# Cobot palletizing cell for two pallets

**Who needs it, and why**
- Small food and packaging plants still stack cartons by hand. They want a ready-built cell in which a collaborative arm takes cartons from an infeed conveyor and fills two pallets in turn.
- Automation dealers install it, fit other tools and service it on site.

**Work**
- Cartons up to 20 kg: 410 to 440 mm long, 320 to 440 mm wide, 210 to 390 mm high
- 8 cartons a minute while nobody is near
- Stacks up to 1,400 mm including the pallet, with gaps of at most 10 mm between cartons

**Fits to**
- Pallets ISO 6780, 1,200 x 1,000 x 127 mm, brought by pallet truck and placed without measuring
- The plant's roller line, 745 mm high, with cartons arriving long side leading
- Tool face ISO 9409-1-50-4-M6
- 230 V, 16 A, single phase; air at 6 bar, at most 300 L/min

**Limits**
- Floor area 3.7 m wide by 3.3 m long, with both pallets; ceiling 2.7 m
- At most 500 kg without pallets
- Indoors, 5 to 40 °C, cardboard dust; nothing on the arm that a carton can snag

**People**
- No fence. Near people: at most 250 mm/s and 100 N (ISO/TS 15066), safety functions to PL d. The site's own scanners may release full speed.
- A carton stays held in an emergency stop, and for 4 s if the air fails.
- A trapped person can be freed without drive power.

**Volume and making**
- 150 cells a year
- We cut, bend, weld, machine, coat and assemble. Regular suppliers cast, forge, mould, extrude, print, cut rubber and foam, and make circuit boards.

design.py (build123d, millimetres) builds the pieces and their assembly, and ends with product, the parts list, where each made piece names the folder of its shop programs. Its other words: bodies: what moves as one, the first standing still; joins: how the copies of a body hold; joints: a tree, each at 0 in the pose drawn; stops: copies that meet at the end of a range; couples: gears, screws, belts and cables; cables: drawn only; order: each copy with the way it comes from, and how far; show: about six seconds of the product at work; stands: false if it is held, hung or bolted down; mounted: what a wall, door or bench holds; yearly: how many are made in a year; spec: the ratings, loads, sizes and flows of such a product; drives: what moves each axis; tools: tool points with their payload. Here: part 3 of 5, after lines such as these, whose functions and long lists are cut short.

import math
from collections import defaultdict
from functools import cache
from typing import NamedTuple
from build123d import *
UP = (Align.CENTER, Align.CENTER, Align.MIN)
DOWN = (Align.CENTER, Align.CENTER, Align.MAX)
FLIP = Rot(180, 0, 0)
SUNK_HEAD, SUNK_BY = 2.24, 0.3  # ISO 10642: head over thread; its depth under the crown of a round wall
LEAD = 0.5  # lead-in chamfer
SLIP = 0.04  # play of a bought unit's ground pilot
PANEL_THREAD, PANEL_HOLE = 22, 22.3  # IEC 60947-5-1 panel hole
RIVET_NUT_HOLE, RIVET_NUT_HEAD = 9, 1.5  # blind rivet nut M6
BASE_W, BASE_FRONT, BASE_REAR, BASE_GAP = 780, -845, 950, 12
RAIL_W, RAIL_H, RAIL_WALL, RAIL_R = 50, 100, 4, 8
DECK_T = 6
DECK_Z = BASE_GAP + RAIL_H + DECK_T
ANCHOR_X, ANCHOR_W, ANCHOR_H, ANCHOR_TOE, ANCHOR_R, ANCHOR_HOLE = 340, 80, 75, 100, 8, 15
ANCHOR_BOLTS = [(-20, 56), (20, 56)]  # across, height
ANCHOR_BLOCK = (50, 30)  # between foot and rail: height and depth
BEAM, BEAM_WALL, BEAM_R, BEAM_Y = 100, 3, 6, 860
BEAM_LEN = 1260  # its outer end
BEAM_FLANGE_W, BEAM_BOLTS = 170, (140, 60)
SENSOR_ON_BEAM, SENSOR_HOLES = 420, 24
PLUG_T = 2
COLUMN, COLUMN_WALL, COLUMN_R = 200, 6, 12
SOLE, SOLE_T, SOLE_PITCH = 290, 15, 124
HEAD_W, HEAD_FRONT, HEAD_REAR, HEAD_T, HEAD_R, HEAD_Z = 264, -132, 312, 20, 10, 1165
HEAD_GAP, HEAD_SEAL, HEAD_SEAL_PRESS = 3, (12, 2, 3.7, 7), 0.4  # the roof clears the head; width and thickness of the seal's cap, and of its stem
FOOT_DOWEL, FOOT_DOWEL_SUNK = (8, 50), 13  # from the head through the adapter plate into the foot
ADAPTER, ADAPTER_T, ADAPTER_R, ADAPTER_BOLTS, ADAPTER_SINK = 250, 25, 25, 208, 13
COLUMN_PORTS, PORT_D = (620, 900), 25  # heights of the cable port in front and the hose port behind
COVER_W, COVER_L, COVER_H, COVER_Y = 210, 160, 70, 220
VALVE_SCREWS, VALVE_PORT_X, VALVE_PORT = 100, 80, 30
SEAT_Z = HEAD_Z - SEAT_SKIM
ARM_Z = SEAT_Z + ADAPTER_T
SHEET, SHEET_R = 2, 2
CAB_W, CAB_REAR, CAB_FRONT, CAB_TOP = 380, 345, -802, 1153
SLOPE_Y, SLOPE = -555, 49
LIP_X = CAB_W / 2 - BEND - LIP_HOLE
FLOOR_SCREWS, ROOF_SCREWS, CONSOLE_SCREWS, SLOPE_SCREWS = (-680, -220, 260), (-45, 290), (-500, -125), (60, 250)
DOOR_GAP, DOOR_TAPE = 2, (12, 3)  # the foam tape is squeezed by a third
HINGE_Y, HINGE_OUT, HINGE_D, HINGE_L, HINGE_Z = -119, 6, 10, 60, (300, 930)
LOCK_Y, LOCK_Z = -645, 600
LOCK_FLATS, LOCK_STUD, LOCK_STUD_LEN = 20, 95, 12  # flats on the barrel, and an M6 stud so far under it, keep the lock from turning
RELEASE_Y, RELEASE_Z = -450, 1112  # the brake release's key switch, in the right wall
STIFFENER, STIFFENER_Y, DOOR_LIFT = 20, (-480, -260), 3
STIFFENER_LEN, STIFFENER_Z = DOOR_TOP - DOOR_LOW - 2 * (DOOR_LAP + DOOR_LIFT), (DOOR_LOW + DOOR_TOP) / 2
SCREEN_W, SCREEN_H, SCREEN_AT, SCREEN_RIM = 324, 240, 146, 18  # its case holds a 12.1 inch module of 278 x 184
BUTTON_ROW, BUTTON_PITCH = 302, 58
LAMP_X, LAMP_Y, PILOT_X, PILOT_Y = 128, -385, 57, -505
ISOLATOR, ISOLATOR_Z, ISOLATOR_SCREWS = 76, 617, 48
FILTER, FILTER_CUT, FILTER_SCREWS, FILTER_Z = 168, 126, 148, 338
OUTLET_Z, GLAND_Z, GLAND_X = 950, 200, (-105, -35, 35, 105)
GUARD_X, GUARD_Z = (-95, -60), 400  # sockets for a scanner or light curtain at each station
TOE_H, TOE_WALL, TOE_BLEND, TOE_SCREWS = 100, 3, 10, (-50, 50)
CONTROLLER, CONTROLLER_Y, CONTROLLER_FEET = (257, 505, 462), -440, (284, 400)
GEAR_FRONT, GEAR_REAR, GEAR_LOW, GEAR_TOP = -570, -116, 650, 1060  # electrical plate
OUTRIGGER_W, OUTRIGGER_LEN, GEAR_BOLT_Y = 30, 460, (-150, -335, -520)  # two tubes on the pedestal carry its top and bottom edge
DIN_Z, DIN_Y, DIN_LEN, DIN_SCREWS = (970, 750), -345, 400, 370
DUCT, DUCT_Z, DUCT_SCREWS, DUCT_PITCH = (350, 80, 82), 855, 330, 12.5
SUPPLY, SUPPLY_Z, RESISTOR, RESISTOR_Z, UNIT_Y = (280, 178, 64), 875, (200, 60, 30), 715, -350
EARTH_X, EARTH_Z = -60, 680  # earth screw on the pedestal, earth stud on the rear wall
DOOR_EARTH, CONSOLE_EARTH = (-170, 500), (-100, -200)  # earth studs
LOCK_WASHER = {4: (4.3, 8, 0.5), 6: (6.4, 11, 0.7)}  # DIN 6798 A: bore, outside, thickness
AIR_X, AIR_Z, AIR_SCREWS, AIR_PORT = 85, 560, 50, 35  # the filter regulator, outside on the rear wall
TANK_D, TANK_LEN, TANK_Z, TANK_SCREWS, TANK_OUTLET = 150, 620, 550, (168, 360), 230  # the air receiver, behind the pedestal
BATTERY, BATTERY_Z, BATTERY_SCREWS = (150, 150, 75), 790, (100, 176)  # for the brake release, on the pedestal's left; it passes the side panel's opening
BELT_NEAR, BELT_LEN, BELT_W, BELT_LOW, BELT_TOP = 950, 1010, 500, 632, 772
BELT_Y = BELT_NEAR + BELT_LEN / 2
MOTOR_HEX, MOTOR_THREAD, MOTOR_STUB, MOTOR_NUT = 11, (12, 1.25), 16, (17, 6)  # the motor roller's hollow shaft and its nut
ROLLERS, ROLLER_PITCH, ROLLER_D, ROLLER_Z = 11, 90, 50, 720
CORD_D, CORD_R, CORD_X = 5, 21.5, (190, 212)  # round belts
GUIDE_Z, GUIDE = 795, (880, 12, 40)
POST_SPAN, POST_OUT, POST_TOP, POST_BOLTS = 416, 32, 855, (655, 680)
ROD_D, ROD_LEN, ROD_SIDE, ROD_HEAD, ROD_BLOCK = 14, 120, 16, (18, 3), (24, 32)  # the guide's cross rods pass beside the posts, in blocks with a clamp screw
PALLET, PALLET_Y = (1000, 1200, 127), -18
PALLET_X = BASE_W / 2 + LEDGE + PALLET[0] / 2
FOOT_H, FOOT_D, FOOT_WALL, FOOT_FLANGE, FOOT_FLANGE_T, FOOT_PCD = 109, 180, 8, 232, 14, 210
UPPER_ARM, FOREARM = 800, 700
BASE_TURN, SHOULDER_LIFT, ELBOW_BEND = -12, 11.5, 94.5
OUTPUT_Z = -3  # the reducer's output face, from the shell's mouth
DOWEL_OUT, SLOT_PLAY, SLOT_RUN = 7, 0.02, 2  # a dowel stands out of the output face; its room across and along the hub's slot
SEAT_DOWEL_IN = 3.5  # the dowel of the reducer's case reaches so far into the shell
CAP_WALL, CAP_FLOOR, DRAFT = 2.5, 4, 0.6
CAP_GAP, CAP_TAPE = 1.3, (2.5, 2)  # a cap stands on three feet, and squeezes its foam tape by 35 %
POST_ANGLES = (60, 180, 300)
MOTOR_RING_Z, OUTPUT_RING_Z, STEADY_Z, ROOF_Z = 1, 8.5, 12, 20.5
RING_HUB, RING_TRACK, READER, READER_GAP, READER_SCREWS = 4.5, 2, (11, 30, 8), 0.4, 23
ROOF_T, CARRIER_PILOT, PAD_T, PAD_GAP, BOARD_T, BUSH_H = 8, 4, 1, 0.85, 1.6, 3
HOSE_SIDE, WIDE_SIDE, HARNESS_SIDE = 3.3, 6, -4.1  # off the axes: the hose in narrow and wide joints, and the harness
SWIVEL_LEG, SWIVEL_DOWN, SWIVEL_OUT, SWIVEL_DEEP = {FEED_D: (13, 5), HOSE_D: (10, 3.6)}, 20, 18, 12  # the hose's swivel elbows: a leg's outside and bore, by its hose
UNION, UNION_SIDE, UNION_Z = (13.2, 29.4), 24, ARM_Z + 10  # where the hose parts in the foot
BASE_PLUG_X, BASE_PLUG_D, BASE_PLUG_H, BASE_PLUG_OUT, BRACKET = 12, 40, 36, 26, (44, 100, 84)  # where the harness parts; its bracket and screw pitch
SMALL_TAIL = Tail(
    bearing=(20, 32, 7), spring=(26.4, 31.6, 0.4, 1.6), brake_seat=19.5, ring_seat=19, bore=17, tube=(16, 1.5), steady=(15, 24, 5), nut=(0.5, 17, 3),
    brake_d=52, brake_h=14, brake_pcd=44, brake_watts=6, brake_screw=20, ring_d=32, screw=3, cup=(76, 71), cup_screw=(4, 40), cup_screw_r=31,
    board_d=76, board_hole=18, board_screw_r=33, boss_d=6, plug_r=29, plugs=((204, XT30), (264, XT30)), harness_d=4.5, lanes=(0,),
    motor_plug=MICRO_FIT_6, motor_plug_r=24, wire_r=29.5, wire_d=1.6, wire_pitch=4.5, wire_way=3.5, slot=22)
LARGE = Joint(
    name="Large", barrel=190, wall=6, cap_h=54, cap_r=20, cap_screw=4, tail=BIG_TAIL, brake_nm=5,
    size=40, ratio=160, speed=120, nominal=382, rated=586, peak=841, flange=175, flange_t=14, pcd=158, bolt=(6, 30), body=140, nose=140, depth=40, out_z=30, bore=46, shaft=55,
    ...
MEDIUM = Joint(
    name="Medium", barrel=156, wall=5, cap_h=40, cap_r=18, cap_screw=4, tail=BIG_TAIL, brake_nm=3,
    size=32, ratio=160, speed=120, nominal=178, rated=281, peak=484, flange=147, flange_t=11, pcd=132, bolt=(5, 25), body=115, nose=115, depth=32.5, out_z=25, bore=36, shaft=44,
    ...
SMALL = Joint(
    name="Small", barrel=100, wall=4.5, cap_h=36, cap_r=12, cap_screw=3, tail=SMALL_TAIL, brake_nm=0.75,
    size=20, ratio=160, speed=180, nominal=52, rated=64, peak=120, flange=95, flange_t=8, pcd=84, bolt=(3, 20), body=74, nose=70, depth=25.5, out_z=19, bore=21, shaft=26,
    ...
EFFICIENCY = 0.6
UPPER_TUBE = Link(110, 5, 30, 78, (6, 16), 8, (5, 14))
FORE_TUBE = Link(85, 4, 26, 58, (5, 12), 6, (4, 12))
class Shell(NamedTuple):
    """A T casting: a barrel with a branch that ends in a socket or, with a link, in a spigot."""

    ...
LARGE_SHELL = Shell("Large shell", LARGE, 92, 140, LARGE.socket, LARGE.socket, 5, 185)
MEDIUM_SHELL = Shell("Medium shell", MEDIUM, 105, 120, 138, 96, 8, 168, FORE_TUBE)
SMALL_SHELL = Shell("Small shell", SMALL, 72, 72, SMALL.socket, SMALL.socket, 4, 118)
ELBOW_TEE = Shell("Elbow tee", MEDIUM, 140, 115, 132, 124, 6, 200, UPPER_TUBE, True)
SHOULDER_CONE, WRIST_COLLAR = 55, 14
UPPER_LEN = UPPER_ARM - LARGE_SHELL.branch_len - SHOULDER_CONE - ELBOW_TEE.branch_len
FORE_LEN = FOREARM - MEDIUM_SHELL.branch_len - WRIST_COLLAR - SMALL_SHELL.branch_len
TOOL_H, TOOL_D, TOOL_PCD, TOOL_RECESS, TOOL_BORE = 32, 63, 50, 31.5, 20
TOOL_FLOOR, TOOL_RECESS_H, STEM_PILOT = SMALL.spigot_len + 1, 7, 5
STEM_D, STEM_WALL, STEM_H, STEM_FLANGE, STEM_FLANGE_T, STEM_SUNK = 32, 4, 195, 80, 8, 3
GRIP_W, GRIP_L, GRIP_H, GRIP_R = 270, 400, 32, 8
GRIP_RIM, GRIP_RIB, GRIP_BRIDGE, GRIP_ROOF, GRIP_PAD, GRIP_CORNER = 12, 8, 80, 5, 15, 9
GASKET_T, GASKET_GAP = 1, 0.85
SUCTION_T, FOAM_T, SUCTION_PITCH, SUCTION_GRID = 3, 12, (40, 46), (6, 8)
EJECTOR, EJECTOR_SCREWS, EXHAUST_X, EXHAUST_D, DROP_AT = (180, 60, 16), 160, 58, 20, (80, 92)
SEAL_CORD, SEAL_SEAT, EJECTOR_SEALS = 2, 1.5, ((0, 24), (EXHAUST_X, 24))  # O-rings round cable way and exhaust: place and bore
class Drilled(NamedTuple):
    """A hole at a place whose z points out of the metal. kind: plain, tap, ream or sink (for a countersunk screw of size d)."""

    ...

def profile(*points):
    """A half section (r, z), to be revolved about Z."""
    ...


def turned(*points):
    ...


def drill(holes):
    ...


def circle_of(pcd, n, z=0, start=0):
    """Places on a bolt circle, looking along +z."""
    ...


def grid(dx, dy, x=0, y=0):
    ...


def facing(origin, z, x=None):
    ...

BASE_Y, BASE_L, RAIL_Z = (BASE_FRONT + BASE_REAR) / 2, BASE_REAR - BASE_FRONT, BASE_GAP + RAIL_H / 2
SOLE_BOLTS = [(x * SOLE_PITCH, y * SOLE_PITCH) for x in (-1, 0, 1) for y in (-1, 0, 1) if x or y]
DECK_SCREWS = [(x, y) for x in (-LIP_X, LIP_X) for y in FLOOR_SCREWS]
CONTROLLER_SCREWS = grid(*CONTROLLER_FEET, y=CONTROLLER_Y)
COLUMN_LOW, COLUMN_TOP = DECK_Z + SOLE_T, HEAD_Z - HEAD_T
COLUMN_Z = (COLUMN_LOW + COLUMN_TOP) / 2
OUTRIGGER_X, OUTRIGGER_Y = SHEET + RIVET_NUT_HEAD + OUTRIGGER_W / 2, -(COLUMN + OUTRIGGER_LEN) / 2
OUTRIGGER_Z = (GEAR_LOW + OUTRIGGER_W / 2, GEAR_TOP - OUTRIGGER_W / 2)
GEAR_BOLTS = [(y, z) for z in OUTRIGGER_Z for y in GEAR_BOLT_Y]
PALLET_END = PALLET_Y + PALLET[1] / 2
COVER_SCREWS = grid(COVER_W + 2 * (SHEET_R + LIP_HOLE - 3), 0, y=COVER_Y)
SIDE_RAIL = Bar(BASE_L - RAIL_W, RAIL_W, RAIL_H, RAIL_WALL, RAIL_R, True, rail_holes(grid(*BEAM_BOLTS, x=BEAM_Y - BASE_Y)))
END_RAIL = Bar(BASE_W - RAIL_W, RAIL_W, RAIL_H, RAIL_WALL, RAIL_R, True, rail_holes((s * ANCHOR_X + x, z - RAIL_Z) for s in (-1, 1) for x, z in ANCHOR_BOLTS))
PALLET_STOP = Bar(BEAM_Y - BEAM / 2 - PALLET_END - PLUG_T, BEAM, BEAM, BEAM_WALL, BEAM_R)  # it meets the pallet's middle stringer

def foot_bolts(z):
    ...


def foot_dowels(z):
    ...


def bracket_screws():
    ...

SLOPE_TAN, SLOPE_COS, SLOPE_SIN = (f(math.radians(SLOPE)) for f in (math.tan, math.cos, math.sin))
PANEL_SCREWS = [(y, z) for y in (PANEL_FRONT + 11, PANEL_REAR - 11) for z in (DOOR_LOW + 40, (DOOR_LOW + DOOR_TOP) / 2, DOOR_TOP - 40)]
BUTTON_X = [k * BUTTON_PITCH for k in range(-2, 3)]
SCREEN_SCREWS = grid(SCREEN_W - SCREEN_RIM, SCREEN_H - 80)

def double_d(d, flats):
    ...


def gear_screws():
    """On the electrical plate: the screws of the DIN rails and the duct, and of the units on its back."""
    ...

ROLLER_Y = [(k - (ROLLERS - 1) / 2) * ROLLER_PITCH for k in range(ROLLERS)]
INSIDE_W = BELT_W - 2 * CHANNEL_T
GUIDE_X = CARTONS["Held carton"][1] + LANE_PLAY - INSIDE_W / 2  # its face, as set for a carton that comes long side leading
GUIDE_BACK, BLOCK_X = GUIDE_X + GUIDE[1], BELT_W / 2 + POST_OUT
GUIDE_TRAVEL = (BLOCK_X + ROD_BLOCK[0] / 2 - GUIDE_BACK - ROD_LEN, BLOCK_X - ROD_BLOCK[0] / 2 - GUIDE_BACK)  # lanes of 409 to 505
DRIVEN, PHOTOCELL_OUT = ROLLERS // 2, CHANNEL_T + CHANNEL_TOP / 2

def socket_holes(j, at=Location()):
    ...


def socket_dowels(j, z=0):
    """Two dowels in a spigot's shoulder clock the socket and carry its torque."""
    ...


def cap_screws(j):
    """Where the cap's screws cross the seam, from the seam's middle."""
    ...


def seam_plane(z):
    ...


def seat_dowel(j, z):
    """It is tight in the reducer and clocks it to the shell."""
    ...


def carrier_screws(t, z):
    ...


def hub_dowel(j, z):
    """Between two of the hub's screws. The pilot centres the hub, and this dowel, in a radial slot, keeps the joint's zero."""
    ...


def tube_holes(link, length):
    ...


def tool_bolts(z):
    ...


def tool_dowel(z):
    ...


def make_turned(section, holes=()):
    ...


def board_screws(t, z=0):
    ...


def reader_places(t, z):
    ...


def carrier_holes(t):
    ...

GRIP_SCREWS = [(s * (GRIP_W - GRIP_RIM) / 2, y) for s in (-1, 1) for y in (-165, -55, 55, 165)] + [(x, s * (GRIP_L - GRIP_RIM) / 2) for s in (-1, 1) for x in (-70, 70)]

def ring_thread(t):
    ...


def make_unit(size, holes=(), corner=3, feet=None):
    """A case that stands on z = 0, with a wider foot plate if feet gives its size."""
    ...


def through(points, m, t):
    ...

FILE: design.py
def make_air_unit():
    with BuildPart() as unit:
        Box(AIR_SCREWS + 20, 24, 3, align=UP)
        with Locations((0, 0, AIR_PORT)):
            Box(30, 24, 64)
            with Locations((0, -32, 5)):
                Box(54, 40, 54)
            with Locations(Pos(0, -50, 5) * Rot(90, 0, 0)):
                Cylinder(22, 90, align=UP)  # bowl
            with Locations(Pos(0, 0, 8) * Rot(-90, 0, 0)):
                Cylinder(15, 50, align=UP)  # knob
        drill(through(grid(AIR_SCREWS, 0), 6, 3))
    return unit.part


def make_air_receiver():
    """Upright along y, on two straps at z = 0; it is fed at the bottom and gives air at the side."""
    r, half = TANK_D / 2, TANK_LEN / 2
    with BuildPart() as tank:
        with Locations(*grid(0, TANK_SCREWS[1])):
            Box(TANK_SCREWS[0] + 16, 30, 3, align=UP)
            Box(50, 30, 12, align=UP)
        for wall, mode in ((0, Mode.ADD), (3, Mode.SUBTRACT)):
            with BuildPart(Pos(0, 0, r + 3) * Rot(90, 0, 0), mode=mode) as shell:
                Cylinder(r - wall, 2 * (half - wall))
                fillet(shell.edges().filter_by(GeomType.CIRCLE), 45 - wall)
        drill(through(grid(*TANK_SCREWS), 6, 3) + [Drilled(facing((0, -half, r + 3), (0, -1, 0)), 8, 5), Drilled(facing((r, TANK_OUTLET, r + 3), (1, 0, 0)), 8, 5)])
    return tank.part


def make_wiring_duct():
    """With its cover, which leaves the screws free; fingers are broken out where leads pass."""
    length, w, h = DUCT
    with BuildPart() as duct:
        Box(length, w, h - 2, align=UP)
        with Locations((0, 0, 2)):
            Box(length, w - 4, h, align=UP, mode=Mode.SUBTRACT)
        with Locations((0, 0, h - 2)):
            Box(DUCT_SCREWS - 20, w, 2, align=UP)
        with Locations((0, 0, 5)):
            with GridLocations(DUCT_PITCH, w, round(length / DUCT_PITCH) - 1, 2):
                Box(4, 6, h - 7, align=UP, mode=Mode.SUBTRACT)
        with Locations(*{(DUCT_PITCH * (math.floor((DIN_Y - y + d) / DUCT_PITCH) + 0.5), side * w / 2, 5) for y, side in DUCT_LEADS for d in (-3, 3)}):
            Box(DUCT_PITCH, 6, h - 7, align=UP, mode=Mode.SUBTRACT)
        drill(through(grid(DUCT_SCREWS, 0), 4, 2))
    return duct.part


def make_hinge_half(side, moving):
    """Half of a weld-on hinge about z, for the wall on that side; the fixed half carries the pin."""
    r, half = HINGE_D / 2, HINGE_L / 2
    with BuildPart() as hinge:
        Cylinder(r, half, align=UP if moving else DOWN)
        if moving:
            with Locations((side * (DOOR_GAP + SHEET + 1.5 - HINGE_OUT), -13, half / 2)):
                Box(3, 24, half)
            Cylinder(3.05, half - 4, align=UP, mode=Mode.SUBTRACT)
        else:
            with Locations((-side * HINGE_OUT / 2, 0, -half / 2)):
                Box(HINGE_OUT, 5, half)
            Cylinder(3, half - 6, align=UP)
    return hinge.part


def make_lock_body():
    with BuildPart() as lock:
        with Locations((0, -40, 0)):
            add(make_unit((30, 140, 5), corner=8))
        extrude(double_d(PANEL_THREAD, LOCK_FLATS), -14)
        Hole(5.05)
        with Locations((0, -LOCK_STUD, 0)):
            Cylinder(3, LOCK_STUD_LEN, align=DOWN)
    return lock.part


def make_lock_handle():
    with BuildPart() as handle:
        with Locations((0, -40, 5.1)):
            add(make_unit((18, 110, 7), corner=6))
        with Locations((0, 0, 6)):
            Cylinder(5, 20.1, align=DOWN)
            Box(7, 7, 23.1, align=DOWN)
    return handle.part


def make_lock_cam():
    grip, half, ramp = -2 * SHEET - DOOR_GAP, 9, (6, 2)
    with BuildPart() as cam:
        with BuildSketch(Plane.XZ):
            Polygon((-10, -17.1), (28, -17.1), (40, grip - 3), (56, grip - 3), (56, grip), (39, grip), (27, -14.1), (-10, -14.1), align=None)
        extrude(amount=half, both=True)
        with BuildSketch(Plane.YZ.offset(30)):  # the tongue's ramps draw the door onto its seal
            Polygon((half - ramp[0], grip), (half, grip - ramp[1]), (half, grip), align=None)
            mirror(about=Plane.YZ)
        extrude(amount=26, mode=Mode.SUBTRACT)
        Box(7, 7, 40, mode=Mode.SUBTRACT)
    return cam.part


def make_tube_plug(size, wall, r):
    ribs = size - 2 * wall + 0.08  # its barbed ribs are drawn as one face, pressed in
    with BuildPart() as plug:
        add(make_unit((size, size, PLUG_T), corner=r))
        with BuildSketch():
            RectangleRounded(ribs, ribs, r - wall + 0.04)
            Rectangle(size - 4 * wall - 2, size - 4 * wall - 2, mode=Mode.SUBTRACT)
        extrude(amount=-25)
    return plug.part

def make_rivet_nut():  # it fills its hole; the collar that folds behind the wall is left out
    r = RIVET_NUT_HOLE / 2
    return turned((3.6, RIVET_NUT_HEAD), (6.5, RIVET_NUT_HEAD), (6.5, 0), (r, 0), (r, -16.5), (3, -16.5), (3, -10), (3.6, -10))


def make_levelling_foot():
    return turned((0, 0), (30, 0), (30, 5), (10, 15), (8, 24), (5, 24), (5, 100), (0, 100))


def make_roller():
    half, r, groove = INSIDE_W / 2 - 5, ROLLER_D / 2, CORD_D / 2 + 0.3
    with BuildPart() as roller:
        revolve(profile((6.05, -half), (r - 1, -half), (r, 1 - half), (r, half - 1), (r - 1, half), (6.05, half), (6.05, CORD_X[0] - 15), (r - 1.5, CORD_X[0] - 15), (r - 1.5, 20 - half), (6.05, 20 - half)), Axis.Z)
        with BuildSketch(Plane.XZ):
            with Locations(*((CORD_R + 0.3 + 5, z) for z in CORD_X)):
                SlotCenterToCenter(10, 2 * groove)
        revolve(axis=Axis.Z, mode=Mode.SUBTRACT)
    return roller.part


def axle_threads(motor=False):
    return [Drilled(facing((0, 0, s * INSIDE_W / 2), (0, 0, s)), 8, 16) for s in ((-1,) if motor else (-1, 1))]


def make_roller_axle(motor):
    half, collar, r = INSIDE_W / 2, INSIDE_W / 2 - 4.8, 21 if motor else 6.2
    side = [(8, -half), (8, -collar), (6, -collar), (6, -150), (r, -150), (r, 150), (6, 150), (6, collar), (8, collar), (8, half)]
    with BuildPart() as axle:
        add(make_turned([(0, -half), *side, (0, half)], axle_threads(motor)))
        if motor:
            with BuildSketch(Plane.XY.offset(half)):  # a threaded hexagon; the lead leaves through its middle
                Circle(MOTOR_THREAD[0] / 2)
                RegularPolygon(MOTOR_HEX / 2, 6, major_radius=False, mode=Mode.INTERSECT)
                Circle(2.5, mode=Mode.SUBTRACT)
            extrude(amount=MOTOR_STUB)
    return axle.part


def make_round_belt():
    with BuildPart() as belt:
        with BuildSketch() as run:
            SlotCenterToCenter(ROLLER_PITCH, 2 * CORD_R)
        with BuildSketch(Plane.YZ.shift_origin((0, CORD_R, 0))) as cord:
            Circle(CORD_D / 2)
        sweep(cord.sketch, run.sketch.face().outer_wire())
    return belt.part


def bracket_threads():
    clamp = Drilled(Pos(POST_OUT, -ROD_SIDE, GUIDE_Z + ROD_BLOCK[1] / 2), 6, ROD_BLOCK[1] / 2 - 5)
    return [Drilled(facing((0, 0, z), (-1, 0, 0)), 6, 12) for z in POST_BOLTS] + [clamp]


def rod_threads():
    return [Drilled(FLIP, 6, 12)]


def make_guide_rod():
    r, head, end = ROD_D / 2, ROD_HEAD[0] / 2, ROD_LEN + ROD_HEAD[1]
    return make_turned([(0, 0), (r - LEAD, 0), (r, LEAD), (r, ROD_LEN), (head, ROD_LEN), (head, end), (0, end)], rod_threads())


def make_guide_bracket():
    with BuildPart() as bracket:
        with Locations((0, 0, sum(POST_BOLTS) / 2)):
            Box(POST_OUT + 10, 26, 50, align=(Align.MIN, Align.CENTER, Align.CENTER))
        with Locations((POST_OUT, 0, POST_BOLTS[0])):
            Cylinder(ROD_D / 2, POST_TOP - POST_BOLTS[0], align=UP)
        with Locations((POST_OUT, -ROD_SIDE / 2, GUIDE_Z)):
            Box(ROD_BLOCK[0], ROD_BLOCK[0] + ROD_SIDE, ROD_BLOCK[1])
        with Locations(facing((POST_OUT, -ROD_SIDE, GUIDE_Z), (1, 0, 0))):
            Cylinder(ROD_D / 2 + 0.05, ROD_BLOCK[0], mode=Mode.SUBTRACT)
        drill(bracket_threads())
    return bracket.part


def make_ejector():
    with BuildPart() as ejector:
        add(make_unit(EJECTOR, through(grid(EJECTOR_SCREWS, 0), 4, EJECTOR[2]), 5))
        with Locations(*((x, y, EJECTOR[2]) for x, y in grid(EJECTOR_SCREWS, 0))):
            Cylinder(4, 4.5, align=DOWN, mode=Mode.SUBTRACT)
        with Locations((EXHAUST_X, 0, 0)):
            Cylinder(EXHAUST_D / 2 - 0.2, GRIP_PAD, align=DOWN)  # silencer
        with Locations((EXHAUST_X, 0, EJECTOR[2] / 2)):
            Cylinder(EXHAUST_D / 2 - 1.5, GRIP_H, align=DOWN, mode=Mode.SUBTRACT)  # exhaust
            Cylinder(5, EJECTOR[1], rotation=(90, 0, 0), mode=Mode.SUBTRACT)  # suction ports
    return ejector.part


def make_pallet():
    w, l, h = PALLET
    with BuildPart() as pallet:
        Box(w, l, h, align=UP)
        with GridLocations(480, 0, 2, 1):
            Box(310, l, h - 32, align=UP, mode=Mode.SUBTRACT)
        with Locations((0, -305, 35), (0, 305, 35)):
            Box(w, 250, 59, align=UP, mode=Mode.SUBTRACT)
    return pallet.part


def make_carton(w, l, h):
    with BuildPart() as carton:
        Box(w, l, h, align=UP)
        chamfer(carton.edges(), 3)
        with Locations((0, 0, h)):
            Box(3, l, 2, align=DOWN, mode=Mode.SUBTRACT)  # between the flaps
    return carton.part


# ======== Where each copy goes, and in what order
PLACES, BODIES, JOINS, ORDER, STANDARD = defaultdict(list), defaultdict(list, frame=[]), [], [], {}
SCREW_NAMES = {"ISO4762": "Socket screw", "ISO10642": "Countersunk screw", "ISO7380": "Button screw", "ISO4026": "Set screw", "TAPPING": "Tapping screw"}
X, Y, Z = (1, 0, 0), (0, 1, 0), (0, 0, 1)


def point(at, *p):
    return [round(v, 3) for v in (at * Pos(*p)).position]


def way(at, axis=Z, sign=1):
    return [round(sign * v, 6) for v in (at * Pos(*axis)).position - at.position]


def join(a, others, how):
    JOINS.extend([a, b, how] for b in ([others] if isinstance(others, str) else others))


class Stage:
    """Steps of assembly: those of the cell itself, or of a named group that is built aside."""

    def __init__(self, name=None, body="frame"):
        self.name, self.body, self.steps = name, body, [] if name else ORDER

    def step(self, copies, come=None, travel=0, **more):
        self.steps.append({"put": copies, **({"from": list(come), "travel": travel} if come and self.steps else {}), **more})
        return copies

    def copy(self, name, at, body=None):
        PLACES[name].append(at)
        BODIES[body or self.body].append(copy := f"{name}-{len(PLACES[name])}")
        return copy

    def put(self, name, at, come=None, travel=0, body=None, **more):
        return self.step([self.copy(name, at, body)], come, travel, **more)[0]

    def each(self, name, places, travel, body=None):
        """Copies that come in along their own z; those that come the same way share a step."""
        ways, copies = defaultdict(list), [self.copy(name, at, body) for at in places]
        for copy, at in zip(copies, places):
            ways[tuple(way(at))].append(copy)
        for come, batch in ways.items():
            self.step(batch, come, travel)
        return copies

    def singly(self, name, places, travel, onward, body=None):
        """Copies in a tight place: onward gives the rest of the way out from a copy's position."""
        return [self.put(name, at, body=body, path=[way(at, sign=travel), *onward(at.position)]) for at in places]

    def screws(self, standard, m, length, places, body=None, onward=None):
        size = f"{'' if standard == 'TAPPING' else 'M'}{m}x{length}"
        STANDARD[name := f"{SCREW_NAMES[standard]} {size}"] = f"{standard} {size}"
        return self.singly(name, places, length + 10, onward, body) if onward else self.each(name, places, length + 10, body)

    def sunk(self, size, holes, body=None):
        return self.screws("ISO10642", *size, [h.at * Pos(0, 0, -SUNK_BY) for h in holes if h.kind == "sink"], body)

    def dowels(self, size, places, pressed_in, body=None):
        """places: where their lower ends lie."""
        STANDARD[name := "Dowel {}x{}".format(*size)] = "ISO2338 {}x{}".format(*size)
        join(pressed_in, self.each(name, places, size[1] + 5, body), "press")

    def clinch(self, sheet, places):
        join(sheet, self.each("Clinch nut", places, 6), "press")

    def panel_unit(self, name, at, onward=lambda p: [], nut="Panel nut"):
        unit = self.each(name, [at], 50)[0]
        self.singly(nut, [at * Pos(0, 0, -SHEET) * FLIP], 35, onward)
        return unit

    def earth_stud(self, sheet, at):
        join(sheet, self.put("Earth stud", at, way(at, sign=-1), 20), "press")

    def earth_nut(self, at, onward, body=None):
        """The stud and the sheet round it are masked from the powder."""
        for name, z in (("Toothed washer M4", SHEET), ("Nut M4", SHEET + LOCK_WASHER[4][2])):
            self.singly(name, [at * Pos(0, 0, z)], 20, onward, body)

    def add(self, group, come=None, travel=0, **more):
        ORDER.append({"group": group.name, "steps": group.steps})
        self.step([f"@{group.name}"], come, travel, **more)


def on(at, points, z=0, flip=False):
    return [at * Pos(x, y, z) * (FLIP if flip else Location()) for x, y in points]


def away_from(centre):
    return lambda p: [[round(4 * (p.X - centre.X), 1), round(4 * (p.Y - centre.Y), 1), 0]]


def in_and_up(inward, up):
    return lambda p: [[-math.copysign(inward, p.X), 0, 0], [0, 0, up]]


def side_frame(x):
    return facing((x, 0, 0), X, Y)


cell = Stage()


def base_rail(name, bar, at, come=None, travel=0):
    """A rail with a weld nut centred in each hole; the nuts go in through its ends on the welder's horn, before the mitres are closed."""
    group = Stage(f"{name.lower()} {len(PLACES[name]) + 1}")
    rail = group.put(name, at)
    for hole in sorted(bar.holes, key=lambda h: abs(h.at.position.X)):
        out = way(at, X, math.copysign(250, hole.at.position.X))
        join(rail, group.singly("Weld nut M8", [at * hole.at * Pos(0, 0, -bar.wall) * FLIP], 3, lambda p: [out]), "weld")
    cell.add(group, come, travel)
    return rail


# ---- Base: MIG-welded, then coated
side_rails = [Pos(-(BASE_W - RAIL_W) / 2, BASE_Y, RAIL_Z) * Rot(0, 0, 90) * FLIP, Pos((BASE_W - RAIL_W) / 2, BASE_Y, RAIL_Z) * Rot(0, 0, 90)]
end_rails = [Pos(0, BASE_FRONT + RAIL_W / 2, RAIL_Z), Pos(0, BASE_REAR - RAIL_W / 2, RAIL_Z) * Rot(0, 0, 180)]
rails = [base_rail("Side rail", SIDE_RAIL, side_rails[0])]
cross = [cell.put("Cross rail", Pos(0, s * (SOLE + RAIL_W + 30) / 2, RAIL_Z), X, 50) for s in (-1, 1)]
rails.append(base_rail("Side rail", SIDE_RAIL, side_rails[1], X, 50))
ends = [base_rail("End rail", END_RAIL, at, (0, s, 0), 80) for at, s in zip(end_rails, (-1, 1))]
for rail in rails:
    join(rail, cross + ends, "weld")
deck = cell.put("Deck", Pos(0, 0, DECK_Z - DECK_T), Z, 50)
join(deck, rails + ends + cross + [cell.put("Pedestal pad", Pos(0, 0, DECK_Z - DECK_T - SOLE_T), (0, 0, -1), 120)], "weld")
for y, s in ((BASE_FRONT, -1), (BASE_REAR, 1)):
    for x in (-ANCHOR_X, ANCHOR_X):
        at = facing((x, y + s * ANCHOR_BLOCK[1], 0), (0, s, 0), (-s, 0, 0))
        cell.put("Anchor block", at * Pos(0, ANCHOR_H - ANCHOR_BLOCK[0] / 2, -ANCHOR_BLOCK[1] / 2), (0, s, 0), 30)
        cell.put("Anchor foot", at, (0, s, 0), 30)
        cell.screws("ISO4762", 8, 50, on(at, ANCHOR_BOLTS, DECK_T))
pallet_sensors = []
for s in (-1, 1):
    locator, flange_at = Stage(f"locator {s}"), facing((s * BASE_W / 2, BEAM_Y, RAIL_Z), (s, 0, 0), (0, s, 0))
    beam_at = Pos(s * (BASE_W / 2 + DECK_T + BEAM_LEN / 2), BEAM_Y, RAIL_Z) * Rot(0, 0, 90 - 90 * s)
    beam = locator.put("Locator beam", beam_at)
    join(beam, locator.put("Locator flange", flange_at, (-s, 0, 0), 20), "weld")
    join(beam, stop := locator.put("Pallet stop", Pos(s * PALLET_X, BEAM_Y - (BEAM + PALLET_STOP.length) / 2, RAIL_Z) * Rot(0, 0, 90), (0, -1, 0), 20), "weld")
    join(beam, locator.each("Beam plug", [flange_at * Pos(0, 0, DECK_T + BEAM_LEN)], 40), "press")
    join(stop, locator.each("Beam plug", [facing((s * PALLET_X, PALLET_END + PLUG_T, RAIL_Z), (0, -1, 0), X)], 40), "press")
    cell.add(locator, (s, 0, 0), 50)
    cell.screws("ISO4762", 8, 20, on(flange_at, grid(*BEAM_BOLTS), DECK_T))
    pallet_sensors.append(at := beam_at * Pos(SENSOR_ON_BEAM - BEAM_LEN / 2, 0, BEAM / 2))
    cell.put("Photo sensor", at, Z, 20)
    cell.screws("ISO4762", 3, 16, on(at, grid(SENSOR_HOLES, 0), 12))

# ---- Pedestal
pedestal = Stage("pedestal")
sole = pedestal.put("Pedestal sole", Pos(0, 0, DECK_Z))
column = pedestal.put("Pedestal tube", facing((0, 0, COLUMN_Z), (-1, 0, 0), Z), Z, 30)
join(column, [sole, pedestal.put("Pedestal head", Pos(0, 0, COLUMN_TOP), Z, 30)], "weld")
for z in OUTRIGGER_Z:
    join(column, outrigger := pedestal.put("Outrigger", facing((OUTRIGGER_X, OUTRIGGER_Y, z), (-1, 0, 0), Y), (0, -1, 0), 20), "weld")
    join(outrigger, pedestal.each("Rivet nut M6", [facing((SHEET + RIVET_NUT_HEAD, y, z), (-1, 0, 0)) for y in GEAR_BOLT_Y], 30), "crimp")
cell.add(pedestal, Z, 50)
cell.screws("ISO4762", 10, 35, on(Location(), SOLE_BOLTS, COLUMN_LOW), onward=away_from(Vector()))
for z, s in zip(COLUMN_PORTS, (-1, 1)):
    cell.put("Grommet", facing((0, s * COLUMN / 2, z), (0, s, 0)), (0, s, 0), 20)
cell.each("Toothed washer M6", [EARTH_AT := facing((EARTH_X, -COLUMN / 2, EARTH_Z), (0, -1, 0))], 10)
cell.screws("ISO4762", 6, 12, [EARTH_AT * Pos(0, 0, LOCK_WASHER[6][2])])
cell.put("Air receiver", TANK_AT := facing((0, COLUMN / 2, TANK_Z), Y, (-1, 0, 0)), Y, 30)
cell.screws("ISO4762", 6, 12, on(TANK_AT, grid(*TANK_SCREWS), 3))

# ---- Electrical plate and arm controller
DEVICES = {"Breaker": (36, 85, 70), "Mains filter": (45, 95, 80), "Control supply": (63, 125, 110), "Contactor": (45, 77, 85),
           "Arm breaker": (36, 85, 70), "PLC": (130, 90, 70), "Safety relay": (23, 100, 110), "Safety controller": (45, 100, 110), "Fuse row": (48, 60, 70),
           "Terminal row": (80, 60, 45), "Release converter": (22.5, 99, 107)}
DIN_ROWS = ([("Arm breaker", -195), ("Contactor", -240), ("Contactor", -295), ("Release converter", -330.5), ("Control supply", -375), ("Mains filter", -445), ("Breaker", -495)],
            [("Terminal row", -210), ("Fuse row", -277), ("Safety relay", -315), ("Safety controller", -352), ("PLC", -445)])
gear, GEAR_AT, DEVICE_AT = Stage("electrical plate"), side_frame(0), {}
plate = gear.put("Electrical plate", GEAR_AT)
rail_screws, supply_screws, resistor_screws = gear_screws()
gear.clinch(plate, on(GEAR_AT, rail_screws, SHEET) + on(GEAR_AT, supply_screws + resistor_screws, 0, True))
for z, row in zip(DIN_Z, DIN_ROWS):
    rail = gear.put("DIN rail", at := facing((0, DIN_Y, z), (-1, 0, 0), (0, -1, 0)), (-1, 0, 0), 20)
    gear.screws("ISO7380", 4, 6, on(at, grid(DIN_SCREWS, 0), 1))
    for name, y in row:
        join(rail, device := gear.put(name, at * Pos(DIN_Y - y, 0, 0), (0, -1, 0), y - GEAR_FRONT + 80), "clamp")
        DEVICE_AT[device] = (y, z, DEVICES[name][1])
gear.put("Wiring duct", at := facing((0, DIN_Y, DUCT_Z), (-1, 0, 0), (0, -1, 0)), (-1, 0, 0), 120)
gear.screws("ISO7380", 4, 6, on(at, grid(DUCT_SCREWS, 0), 2))
for name, z, screws in (("Drive supply", SUPPLY_Z, supply_screws), ("Braking resistor", RESISTOR_Z, resistor_screws)):
    gear.put(name, GEAR_AT * Pos(UNIT_Y, z, SHEET), X, 40)
    gear.screws("ISO7380", 4, 6, on(GEAR_AT, screws, SHEET + 2))
cell.add(gear, (-1, 0, 0), 100)
cell.screws("ISO4762", 6, 20, [facing((0, y, z), (-1, 0, 0)) for y, z in GEAR_BOLTS])
cell.put("Arm controller", Pos(0, CONTROLLER_Y, DECK_Z), X, 300)
cell.screws("ISO4762", 6, 12, on(Location(), CONTROLLER_SCREWS, DECK_Z + 3))

# ---- Cabinet: the walls are spot-welded at their laps, then coated
walls = Stage("cabinet")
FRONT_AT, REAR_AT = facing((0, CAB_FRONT + SHEET, 0), (0, -1, 0), X), facing((0, CAB_REAR, 0), (0, -1, 0), X)
SLOPE_AT = Pos(0, SLOPE_Y, CAB_TOP) * Rot(SLOPE, 0, 0)  # on the console's underside; y runs up the slope
LID_NUTS = {s: on(Pos(0, 0, CAB_TOP), [(s * LIP_X, y) for y in ROOF_SCREWS + CONSOLE_SCREWS]) + on(SLOPE_AT, [(s * LIP_X, -v) for v in SLOPE_SCREWS]) for s in (-1, 1)}
PANEL_AT = {s: [facing((s * CAB_W / 2, y, z), (s, 0, 0)) for y, z in PANEL_SCREWS] for s in (-1, 1)}
SIDES, side_walls, REAR_EARTH = {-1: "Left", 1: "Right"}, {}, REAR_AT * Pos(EARTH_X, EARTH_Z, 0)
back = Stage("rear wall")
back.earth_stud(rear := back.put("Rear wall", REAR_AT), REAR_EARTH)
for s, hand in SIDES.items():
    wall = Stage(f"{hand.lower()} wall")
    side_walls[s] = wall.put(f"{hand} wall", side_frame(s * CAB_W / 2 - SHEET * (s > 0)))
    wall.clinch(side_walls[s], [at * Pos(0, 0, -SHEET) * FLIP for at in LID_NUTS[s] + PANEL_AT[s]])
    walls.add(wall, (s, 0, 0), 50)
    if s < 0:
        front = walls.put("Front wall", FRONT_AT, (0, -1, 0), 40)
        walls.add(back, Y, 40)
    join(side_walls[s], [front, rear], "weld")
HINGE_AT = {s: [Pos(s * (CAB_W / 2 + HINGE_OUT), HINGE_Y, z) for z in HINGE_Z] for s in SIDES}
for s in SIDES:
    join(side_walls[s], [walls.put("Hinge pin half", at * Rot(0, 0, 90 - 90 * s), (s, 0, 0), 30) for at in HINGE_AT[s]], "weld")
cell.add(walls, Z, 1100)
cell.screws("ISO4762", 6, 12, on(Location(), DECK_SCREWS, DECK_Z + SHEET), onward=in_and_up(28, CAB_TOP))
# A door is welded, coated and taped, and then dropped open onto its pins
DOOR_X, DOOR_JOINTS = CAB_W / 2 + DOOR_GAP, []
DOOR_STUDS = {s: facing((s * (DOOR_X + SHEET), *DOOR_EARTH), (-s, 0, 0)) for s in SIDES}
DOOR_AXES = {s: {"at": point(HINGE_AT[s][1], 0, 0, 0), "axis": [0, 0, s]} for s in SIDES}
for s, hand in SIDES.items():
    leaf = Stage(f"{hand.lower()} door", f"{hand.lower()} door")
    leaf.earth_stud(door := leaf.put("Door", side_frame(s * DOOR_X - SHEET * (s < 0))), DOOR_STUDS[s])
    join(door, [leaf.put("Door stiffener", Pos(s * DOOR_X, y, STIFFENER_Z) * Rot(0, 0, 45 + 45 * s), (-s, 0, 0), 20) for y in STIFFENER_Y], "weld")
    join(door, [leaf.put(f"{hand} hinge leaf", at, (s, 0, 0), 30) for at in HINGE_AT[s]], "weld")
    join(door, leaf.put("Door seal", side_frame(s * (DOOR_X - DOOR_TAPE[1] / 2)), (-s, 0, 0), 30), "glue")
    cell.add(leaf, path=[[0, 0, HINGE_L / 2], [s * 60, 0, 0]], turn={**DOOR_AXES[s], "angle": 90})
for x, name in zip(GLAND_X, ("Cable gland", "Cable gland", "Cable gland", "Air inlet")):
    cell.panel_unit(name, facing((x, CAB_REAR, GLAND_Z), Y), lambda p: [[0, -30, 100], [CAB_W, 0, 0]], "Gland nut")
for x in GUARD_X:
    cell.panel_unit("Guard socket", facing((x, CAB_REAR, GUARD_Z), Y), lambda p: [[0, -30, 0], [-CAB_W, 0, 0]], "Socket nut")
cell.put("Air unit", AIR_AT := facing((AIR_X, CAB_REAR, AIR_Z), Y, (-1, 0, 0)), Y, 30)
cell.screws("ISO7380", 6, 16, on(AIR_AT, grid(AIR_SCREWS, 0), 3))
cell.singly("Nut M6", on(AIR_AT, grid(AIR_SCREWS, 0), -SHEET, True), 15, lambda p: [[0, -45, 0], [CAB_W, 0, 0]])
cell.earth_nut(REAR_EARTH, lambda p: [[0, -30, 0], [-CAB_W, 0, 0]])
for s, hand in SIDES.items():
    leaf, latch = f"{hand.lower()} door", f"{hand.lower()} latch"
    cell.earth_nut(DOOR_STUDS[s], in_and_up(25, 700), leaf)
    lock_at = facing((s * (DOOR_X + SHEET), LOCK_Y, LOCK_Z), (s, 0, 0), (0, s, 0))
    cell.step([cell.copy("Lock body", lock_at, leaf), handle := cell.copy("Lock handle", lock_at, latch)], (s, 0, 0), 40)
    cell.singly("Nut M6", [lock_at * Pos(0, -LOCK_STUD, -SHEET) * FLIP], 25, in_and_up(12, 700), leaf)
    cell.singly("Panel nut", [lock_at * Pos(0, 0, -SHEET) * FLIP], 25, in_and_up(12, 700), leaf)
    cam = cell.put("Lock cam", lock_at * Rot(0, 0, 90 + 90 * s), body=latch, path=[[-37 * s, 0, 0], [0, 0, 700]])
    join(handle, cam, "press")  # the lock's own screw holds the cam on its square
    DOOR_JOINTS += [
        {"name": leaf, "type": "hinge", "on": "frame", "moves": leaf, **DOOR_AXES[s], "range": [0, 170], "after": {latch: 90}, "holds_by": "hand"},
        {"name": latch, "type": "hinge", "on": leaf, "moves": latch, "at": point(lock_at, 0, 0, 0), "axis": X, "holds_by": [cam, side_walls[s]]}]  # stops inside the lock allow a quarter turn
cell.panel_unit("Release switch", RELEASE_AT := facing((CAB_W / 2, RELEASE_Y, RELEASE_Z), X, Y), in_and_up(10, 100))
cell.put("Toe", Pos(0, CAB_FRONT, DECK_Z), (0, -1, 0), 40)
cell.screws("TAPPING", 4.2, 13, on(FRONT_AT, [(x, DECK_Z + TOE_H / 2) for x in TOE_SCREWS], 0, True))
OUTLET_AT = facing((0, CAB_REAR, OUTLET_Z), Y, (-1, 0, 0))
for name, at, pitch in (("Filter fan", FRONT_AT * Pos(0, FILTER_Z, SHEET), FILTER_SCREWS), ("Outlet filter", OUTLET_AT, FILTER_SCREWS), ("Isolator", FRONT_AT * Pos(0, ISOLATOR_Z, SHEET), ISOLATOR_SCREWS)):
    cell.each(name, [at], 80)
    cell.screws("ISO7380", 4, 8, on(at, grid(pitch, pitch), -SHEET, True))
console = Stage("console")
console.earth_stud(console.put("Console", Pos(0, 0, CAB_TOP)), CONSOLE_STUD := Pos(*CONSOLE_EARTH, CAB_TOP + SHEET) * FLIP)
console.earth_nut(CONSOLE_STUD, lambda p: [])
console.each("Touchscreen", [SCREEN := SLOPE_AT * Pos(0, -SCREEN_AT, SHEET)], 60)
console.screws("ISO7380", 4, 6, on(SCREEN, SCREEN_SCREWS, -SHEET, True))
BUTTONS = on(SLOPE_AT, [(x, -BUTTON_ROW) for x in BUTTON_X], SHEET)
PILOTS, LAMPS = (on(Pos(0, 0, CAB_TOP), grid(2 * x, 0, y=y), SHEET) for x, y in ((PILOT_X, PILOT_Y), (LAMP_X, LAMP_Y)))
for at in BUTTONS[:-1] + PILOTS:
    console.panel_unit("Push button", at)
console.panel_unit("Emergency stop", BUTTONS[-1])
for at in LAMPS:
    join(console.panel_unit("Station lamp", at), console.each("Lamp dome", [at * Pos(0, 0, 28)], 20), "glue")  # the dome comes fitted to its lamp
cell.add(console, (0, -SLOPE_SIN / 2, 1), 120)
cell.put("Roof", Pos(0, 0, CAB_TOP), Z, 50)
cell.screws("ISO7380", 4, 8, [at * Pos(0, 0, SHEET) for s in SIDES for at in LID_NUTS[s]])
join("Pedestal head-1", cell.put("Head seal", Pos(0, (HEAD_FRONT + HEAD_REAR) / 2, CAB_TOP + SHEET - HEAD_SEAL_PRESS), Z, 30), "press")
cell.put("Release battery", BATTERY_AT := facing((-COLUMN / 2, 0, BATTERY_Z), (-1, 0, 0), (0, -1, 0)), (-1, 0, 0), 150)
cell.screws("ISO4762", 6, 12, on(BATTERY_AT, grid(*BATTERY_SCREWS), 3))
for s, hand in SIDES.items():
    panel = Stage(f"{hand.lower()} panel")
    join(panel.put("Side panel", side_frame(s * DOOR_X - SHEET * (s < 0))), panel.put("Panel seal", side_frame(s * (DOOR_X - DOOR_TAPE[1] / 2)), (-s, 0, 0), 30), "glue")
    cell.add(panel, (s, 0, 0), 30)
    cell.screws("ISO7380", 4, 12, [at * Pos(0, 0, DOOR_GAP + SHEET) for at in PANEL_AT[s]])
cell.put("Air valve", Pos(0, COVER_Y, HEAD_Z), Z, 30)
cell.screws("ISO4762", 4, 12, on(Location(), grid(VALVE_SCREWS, 0, y=COVER_Y), HEAD_Z + 4))
cell.put("Valve cover", Pos(0, COVER_Y, HEAD_Z + COVER_H - SHEET), Z, 80)
cell.screws("ISO7380", 4, 8, on(Location(), COVER_SCREWS, HEAD_Z + SHEET))
join("Pedestal head-1", cell.each("Foot dowel", foot_dowels(SEAT_Z - FOOT_DOWEL_SUNK), 30), "press")
cell.put("Adapter plate", Pos(0, 0, SEAT_Z), Z, 50)
cell.screws("ISO4762", 12, 30, on(Location(), grid(ADAPTER_BOLTS, ADAPTER_BOLTS), ARM_Z - ADAPTER_SINK))
bracket = Stage("connector bracket")
bracket.put("Connector bracket", Pos(0, 0, ARM_Z))
bracket.panel_unit("Base connector", BASE_PLUG_AT := Pos(BASE_PLUG_X, 0, ARM_Z + SHEET), nut="Connector nut")
cell.add(bracket, Z, 40)
cell.screws("ISO7380", 4, 8, on(Location(), bracket_screws(), ARM_Z + SHEET))
cell.put("Arm foot", Pos(0, 0, ARM_Z), Z, 60)
cell.screws("ISO4762", 10, 35, foot_bolts(ARM_Z + FOOT_FLANGE_T))

# ---- Arm: the frames of the six shells and of their hubs. All metal joints of arm and gripper are screwed with thread locker.
HUB1 = Pos(0, 0, ARM_Z + FOOT_H + LARGE.neck)
J1 = HUB1 * Rot(0, 0, BASE_TURN + 90)
HUB2 = J1 * LARGE_SHELL.branch * Pos(0, 0, LARGE.neck)
J2 = HUB2 * Rot(0, 0, 90 - SHOULDER_LIFT)
TEE = J2 * Pos(UPPER_ARM, 0, LARGE_SHELL.branch_at - ELBOW_TEE.branch_at) * Rot(0, 0, 180)
HUB3 = TEE * FLIP * Pos(0, 0, MEDIUM.neck)
J3 = HUB3 * Rot(0, 0, 180 - ELBOW_BEND)
J4 = J3 * Pos(FOREARM, 0, MEDIUM_SHELL.branch_at - SMALL_SHELL.branch_at) * Rot(0, 0, 180)
NEXT_WRIST = Pos(0, 0, -SMALL.neck) * SMALL_SHELL.branch.inverse()
HUB4 = J4 * Rot(0, 0, ELBOW_BEND - SHOULDER_LIFT)
J5 = HUB4 * NEXT_WRIST
HUB5 = J5 * Rot(0, 0, 90)
J6 = HUB5 * NEXT_WRIST
HUB6 = J6 * Rot(0, 0, -BASE_TURN)
TOOL = HUB6 * Pos(0, 0, -SMALL.neck)
FLANGE = TOOL * Pos(0, 0, -TOOL_H)
GRIP = FLANGE * Pos(0, 0, -STEM_H)


class ArmAxis(NamedTuple):
    name: str
    shell: Shell
    at: Location
    hub: Location
    housing: str  # the link that carries the motor
    output: str
    inboard: bool  # the hub is on the link nearer the base
    limits: tuple


def turns(now, limit=360):
    """A joint's own range; the controller keeps the arm off the cabinet and the floor, and under 2.5 m."""
    return (-limit - now, limit - now)


AXES = [ArmAxis("base", LARGE_SHELL, J1, HUB1, "shoulder link", "frame", True, turns(BASE_TURN)),
        ArmAxis("shoulder", LARGE_SHELL, J2, HUB2, "upper arm", "shoulder link", True, turns(-SHOULDER_LIFT)),
        ArmAxis("elbow", MEDIUM_SHELL, J3, HUB3, "forearm", "upper arm", True, turns(-ELBOW_BEND, 160)),
        ArmAxis("wrist 1", SMALL_SHELL, J4, HUB4, "forearm", "wrist link 1", False, turns(ELBOW_BEND - SHOULDER_LIFT)),
        ArmAxis("wrist 2", SMALL_SHELL, J5, HUB5, "wrist link 1", "wrist link 2", False, turns(90)),
        ArmAxis("wrist 3", SMALL_SHELL, J6, HUB6, "wrist link 2", "tool", False, turns(-BASE_TURN))]
ARM_JOINTS, COUPLES, DRIVES = [], [], []


def put_cap(stage, s, at):
    j, seam = s.joint, at * Pos(0, 0, s.seam)
    lid = Stage(f"{j.name.lower()} cap {len(PLACES[f'{j.name} cap']) + 1}", stage.body)
    cap = lid.put(f"{j.name} cap", seam)
    join(cap, lid.put(f"{j.name} cap seal", seam * seam_plane(CAP_GAP - CAP_TAPE[1]).location, way(at, sign=-1), 10), "glue")
    stage.add(lid, way(at), 70)
    stage.screws("ISO4762", j.cap_screw, j.cap_screw_len, [seam * p * Pos(0, 0, CAP_FLOOR) for p in cap_screws(j)])


def put_dowels(stage, j, shoulder, piece):
    stage.dowels(j.pin, [shoulder * p for p in socket_dowels(j, 1 - j.pin[1] / 2)], piece)


def swivel_place(a):
    """Over the output shaft's end; the elbow hangs in the hose."""
    return a.at * Pos(0, WIDE_SIDE if a.inboard else HOSE_SIDE, a.shell.joint.shaft_end + 3.5 + SWIVEL_DOWN)

def joint_module(a):
    """A cartridge in its shell, with hub, board and cap."""
    j, t, at, rotor_body = a.shell.joint, a.shell.joint.tail, a.at, f"{a.name} rotor"
    size, kit, up, down = j.name, "Small" if t is SMALL_TAIL else "Large", way(at), way(at, sign=-1)
    unit, motor, cup, hub = Stage(a.name, a.housing), Stage(f"{a.name} motor housing", a.housing), Stage(f"{a.name} carrier", a.housing), Stage(f"{a.name} hub", a.output)
    rise = lambda z: at * Pos(0, 0, z)
    case, output, wave = unit.step([unit.copy(f"{size} reducer case", at), unit.copy(f"{size} reducer output", a.hub, a.output), unit.copy(f"{size} reducer input", at, rotor_body)])
    unit.dowels((j.pin[0], j.seat_pin_len), [at * seat_dowel(j, j.shell_seat + SEAT_DOWEL_IN - j.seat_pin_len)], case)
    shaft = unit.put(f"{size} rotor shaft", at, up, 20, rotor_body)
    unit.screws("ISO4762", *j.input_bolt, [at * p for p in circle_of(j.input_pcd, 6, j.carrier)], rotor_body)
    join(shaft, rotor := unit.put(f"{size} motor rotor", at, up, 120, rotor_body), "glue")
    inner, _ = unit.step([unit.copy(f"{kit} bearing inner ring", rise(j.wall_z), rotor_body), unit.copy(f"{kit} bearing outer ring", rise(j.wall_z))], up, 60)
    unit.put(f"{kit} wave washer", rise(j.wall_z + t.bearing[2]), up, 60)
    housing = motor.put(f"{size} motor housing", at)
    join(housing, stator := motor.put(f"{size} motor stator", at, down, 130), "glue")
    unit.add(motor, up, 170)
    _, disc = unit.step([unit.copy(f"{size} brake", rise(j.back)), unit.copy(f"{size} brake disc", rise(j.back), rotor_body)], up, 50)
    join(shaft, [inner, disc], "press")
    unit.screws("ISO4762", t.screw, t.brake_screw, [at * p for p in circle_of(t.brake_pcd, 3, j.brake_top)])
    unit.put(f"{kit} motor encoder ring", ring := rise(j.brake_top + MOTOR_RING_Z) * Rot(0, 0, POST_ANGLES[0]), up, 20, rotor_body)
    unit.screws("ISO4026", 3, 4, [ring * ring_thread(t).at * Pos(0, 0, -(1 + SLIP) / 2)], rotor_body)
    unit.put(a.shell.name, at, up, 220)
    unit.screws("ISO4762", *j.bolt, [at * p * FLIP for p in circle_of(j.pcd, 12, j.seat - j.flange_t, 15)])
    seal = ("Small seal case", "Small face seal") if j is SMALL else (f"{size} V-ring",)
    join(case, unit.step([unit.copy(name, at) for name in seal], down, 20)[0], "press")
    unit.dowels(j.out_pin, [a.hub * hub_dowel(j, OUTPUT_Z - DOWEL_OUT + j.out_pin[1]) * FLIP], output, a.output)
    join(flange := hub.put(f"{size} hub", a.hub), tube := hub.put(f"{size} output shaft", a.hub, up, 30), "press")
    put_dowels(hub, j, a.hub * Pos(0, 0, -j.neck) * FLIP, flange)
    unit.add(hub, down, 210)
    unit.screws("ISO4762", *j.out_bolt, [a.hub * p * FLIP for p in circle_of(j.out_pcd, j.out_n, j.web)], a.output)
    unit.put(f"{kit} output encoder ring", a.hub * Pos(0, 0, j.brake_top + OUTPUT_RING_Z), up, 50, a.output)
    cup.put(f"{kit} board carrier", rise(j.back))
    for place in reader_places(t, j.roof - ROOF_T - READER[2]):
        cup.put(f"{kit} encoder reader", at * place, down, 50)
    cup.sunk((3, 12), [h._replace(at=rise(j.back) * h.at) for h in carrier_holes(t) if h.d == 3])
    unit.add(cup, up, 80)
    unit.screws("ISO10642", *t.cup_screw, [at * p for p in carrier_screws(t, j.roof - SUNK_BY)])
    steady = a.hub * Pos(0, 0, j.brake_top + STEADY_Z)
    unit.step([unit.copy(f"{kit} steady inner ring", steady, a.output), unit.copy(f"{kit} steady outer ring", steady)], up, 50)
    unit.put(f"{kit} shaft nut", a.hub * Pos(0, 0, j.nut_z), up, 20, a.output)
    unit.put(f"{kit} thermal pad", rise(j.board - PAD_T), up, 50)
    unit.put(f"{kit} drive board", rise(j.board), up, 50)
    unit.screws("ISO4762", t.screw, j.cap_screw_len, [at * p for p in board_screws(t, j.board + BOARD_T)])  # the same screws as the cap's
    join(tube, unit.put(f"{kit} shaft bush", a.hub * Pos(0, 0, j.shaft_end), up, 20, a.output), "press")
    unit.put(f"{size} swivel elbow" if a.inboard else "Swivel elbow", swivel_place(a), up, 50)
    put_cap(unit, a.shell, at)
    parent, child = (a.output, a.housing) if a.inboard else (a.housing, a.output)
    line = {"type": "hinge", "at": point(at, 0, 0, 0), "axis": up}
    ARM_JOINTS.extend([{"name": a.name, "on": parent, "moves": child, "range": list(a.limits), **line}, {"name": rotor_body, "on": a.housing, "moves": rotor_body, **line}])
    COUPLES.append({"follows": rotor_body, "drive": a.name, "ratio": j.ratio if a.inboard else -j.ratio, "between": [wave, output], "unit": True})
    DRIVES.append({"joint": a.name, "by": [stator, rotor], "rated": min(j.rated, round(j.torque * j.ratio * EFFICIENCY)), "peak": j.peak, "speed": j.speed, "brake": True})
    return unit


def close_socket(stage, j, at, body):
    """The radial screws of the socket whose end face is at, and the band over them."""
    stage.sunk(j.radial, socket_holes(j, at), body)
    stage.put(f"{j.name} band", at * Pos(0, 0, -j.spigot_len), body=body, in_place="opened")  # it is stretched over


def fix_tube(stage, link, at, length, tube, spigots):
    holes = [h._replace(at=at * h.at) for h in tube_holes(link, length)]
    join(tube, spigots, "glue")
    stage.dowels(link.pin, [h.at * Pos(0, 0, -link.pin[1] - SUNK_BY) for h in holes if h.kind == "ream"], tube)
    stage.sunk(link.radial, holes)


def adapter_group(name, j, at, body):
    group = Stage(name.lower(), body)
    put_dowels(group, j, at * FLIP, group.put(name, at))
    return group


arm, modules = Stage("arm"), [joint_module(a) for a in AXES]
arm.add(modules[0])
arm.add(modules[1], way(J2), 60)
close_socket(arm, LARGE, J1 * LARGE_SHELL.branch, "shoulder link")
arm.body, root = "upper arm", J2 * LARGE_SHELL.branch
arm.add(adapter_group("Shoulder adapter", LARGE, root, arm.body), way(root), 60)
close_socket(arm, LARGE, root, arm.body)
tube = arm.put("Upper arm tube", at := root * Pos(0, 0, SHOULDER_CONE), way(root), 60)
fix_tube(arm, UPPER_TUBE, at, UPPER_LEN, tube, ["Shoulder adapter-1", arm.put("Elbow tee", TEE, way(root), 60)])
put_cap(arm, ELBOW_TEE, TEE)
arm.add(modules[2], way(J3), 60)
close_socket(arm, MEDIUM, TEE * FLIP, arm.body)
arm.body, root = "forearm", J3 * MEDIUM_SHELL.branch
tube = arm.put("Forearm tube", root, way(root), 60)
arm.add(adapter_group("Wrist adapter", SMALL, J4 * SMALL_SHELL.branch, arm.body), way(root), 60)
fix_tube(arm, FORE_TUBE, root, FORE_LEN, tube, ["Medium shell-1", "Wrist adapter-1"])
for k, a in enumerate(AXES[3:]):
    arm.add(modules[3 + k], way(a.at, X, -1), 50)
    close_socket(arm, SMALL, a.at * SMALL_SHELL.branch, a.housing)
arm.body = "tool"
arm.put("Tool flange", TOOL, (0, 0, -1), 40)
close_socket(arm, SMALL, TOOL, "tool")
join("Tool flange-1", arm.put("Tool socket", SOCKET_AT := FLANGE * Pos(0, 0, TOOL_RECESS_H), (0, 0, -1), 30), "press")
# Hose and harness are plugged while the arm hangs over its foot; the hose is drawn straight through its union
cell.put("Hose union", J1 * Pos(0, UNION_SIDE, UNION_Z - J1.position.Z), Z, 100)
cell.add(arm, Z, 100)
close_socket(cell, LARGE, Pos(0, 0, ARM_Z + FOOT_H), "frame")

# ---- Gripper: the steel stem is TIG-welded, then zinc-plated
stem, gripper = Stage("stem", "tool"), Stage("gripper", "tool")
low = stem.put("Stem flange", GRIP)
tube = stem.put("Stem tube", GRIP * Pos(0, 0, STEM_FLANGE_T - STEM_SUNK), Z, 20)
join(tube, [low, high := stem.put("Stem flange", FLANGE * FLIP, Z, 20)], "weld")
join(low, stem.put("Stem bush", GRIP * Pos(0, 0, -STEM_PILOT), (0, 0, -1), 20), "press")
join(high, stem.put("Tool plug", PLUG_AT := FLANGE * FLIP * Pos(0, 0, -STEM_PILOT), Z, 30), "press")  # it mates as the flanges are screwed together
gripper.put("Gripper body", GRIP)
for x, bore in EJECTOR_SEALS:
    gripper.put(f"O-ring {bore}", GRIP * Pos(x, 0, SEAL_SEAT - SEAL_CORD / 2 - GRIP_PAD), (0, 0, -1), 30)
gripper.each("Ejector", [EJECTOR_AT := GRIP * Pos(0, 0, -GRIP_PAD) * FLIP], 40)
gripper.screws("ISO4762", 4, 20, on(EJECTOR_AT, grid(EJECTOR_SCREWS, 0), EJECTOR[2] - 4.5))
gripper.put("Gripper gasket", GRIP * Pos(0, 0, -GRIP_H - GASKET_T), (0, 0, -1), 20)
suction = Stage("suction plate", "tool")
plate = suction.put("Suction plate", SUCTION_AT := GRIP * Pos(0, 0, -GRIP_H - GASKET_GAP - SUCTION_T))
join(plate, suction.each("Drop sensor", on(SUCTION_AT, [DROP_AT], SUCTION_T), 20), "glue")  # potted, so that its hole is airtight
gripper.add(suction, (0, 0, -1), 40)
gripper.screws("ISO7380", 4, 12, on(SUCTION_AT, GRIP_SCREWS, 0, True))
join(plate, gripper.put("Foam pad", SUCTION_AT * Pos(0, 0, -FOAM_T), (0, 0, -1), 20), "glue")
join("Gripper body-1", gripper.each("Tool dowel", [GRIP * tool_dowel(-7)], 20), "press")
gripper.add(stem, Z, 30)
gripper.screws("ISO4762", 6, 16, [GRIP * at for at in tool_bolts(STEM_FLANGE_T)], onward=away_from(GRIP.position))
join("Tool flange-1", cell.each("Tool dowel", [FLANGE * FLIP * tool_dowel(-7)], 20, "tool"), "press")
cell.add(gripper, (0, 0, -1), 40)
cell.screws("ISO4762", 6, 16, [FLANGE * FLIP * at for at in tool_bolts(STEM_FLANGE_T)], "tool", away_from(GRIP.position))

# ---- Conveyor: the middle roller holds the gearmotor, and round belts lead from each roller to the next
conveyor, rollers, ROLLER_JOINTS = Stage("conveyor"), [], []
RAIL_AT = {s: Pos(0, BELT_Y, 0) * Rot(0, 0, 90 + 90 * s) * side_frame(-BELT_W / 2) for s in (-1, 1)}
conveyor.put("Left conveyor rail", RAIL_AT[-1])
for k, y in enumerate(ROLLER_Y):
    at, name = facing((0, BELT_Y + y, ROLLER_Z), X, Y), "Motor roller" if k == DRIVEN else "Roller"
    rollers.append(conveyor.step([conveyor.copy(f"{name} axle", at), conveyor.copy(name, at, f"roller {k + 1}")], X, 30)[1])
    ROLLER_JOINTS.append({"name": f"roller {k + 1}", "type": "hinge", "on": "frame", "moves": f"roller {k + 1}", "at": point(at, 0, 0, 0), "axis": X})
for k, y in enumerate(ROLLER_Y[1:]):
    belt = conveyor.put("Round belt", facing((CORD_X[k % 2], BELT_Y + y - ROLLER_PITCH / 2, ROLLER_Z), X, Y), in_place="wound")  # endless, and stretched over the rollers' ends
    near, far = (k + 1, k) if k < DRIVEN else (k, k + 1)
    COUPLES.append({"follows": f"roller {far + 1}", "drive": f"roller {near + 1}", "between": [rollers[far], rollers[near]], "belt": belt})
DRIVES.append({"joint": f"roller {DRIVEN + 1}", "by": ["Motor roller axle-1", "Motor roller-1"], "rated": 2.5, "peak": 6, "speed": 700})
guide_rail = Stage("right conveyor rail")
guide_rail.put("Right conveyor rail", RAIL_AT[1])
for y, _ in grid(POST_SPAN, 0, BELT_Y):
    guide_rail.put("Guide bracket", Pos(BELT_W / 2, y, 0), X, 70)
    guide_rail.screws("ISO7380", 6, 12, [facing((INSIDE_W / 2, y, z), (-1, 0, 0)) for z in POST_BOLTS])
    rod = guide_rail.put("Guide rod", facing((GUIDE_BACK, y - ROD_SIDE, GUIDE_Z), X), X, ROD_LEN, "guide")
    clamp = guide_rail.screws("ISO4762", 6, 12, [Pos(BLOCK_X, y - ROD_SIDE, GUIDE_Z + ROD_D / 2 + 12)])[0]
GUIDE_JOINT = {"name": "guide", "type": "slide", "on": "frame", "moves": "guide", "at": [GUIDE_X, BELT_Y, GUIDE_Z], "axis": X, "range": list(GUIDE_TRAVEL), "holds_by": [clamp, rod]}
STOPS = [{"joint": "guide", "at": end, "between": [copy, "Guide bracket-2"]} for end, copy in zip(GUIDE_TRAVEL, (rod, "Side guide-1"))]
conveyor.add(guide_rail, X, 60)
MOTOR_END = facing((BELT_W / 2, BELT_Y + ROLLER_Y[DRIVEN], ROLLER_Z), X)
conveyor.screws("ISO7380", 8, 16, [facing((s * BELT_W / 2, BELT_Y + y, ROLLER_Z), (s, 0, 0)) for s in (-1, 1) for k, y in enumerate(ROLLER_Y) if s < 0 or k != DRIVEN])
conveyor.put("Motor roller nut", MOTOR_END, X, 30)
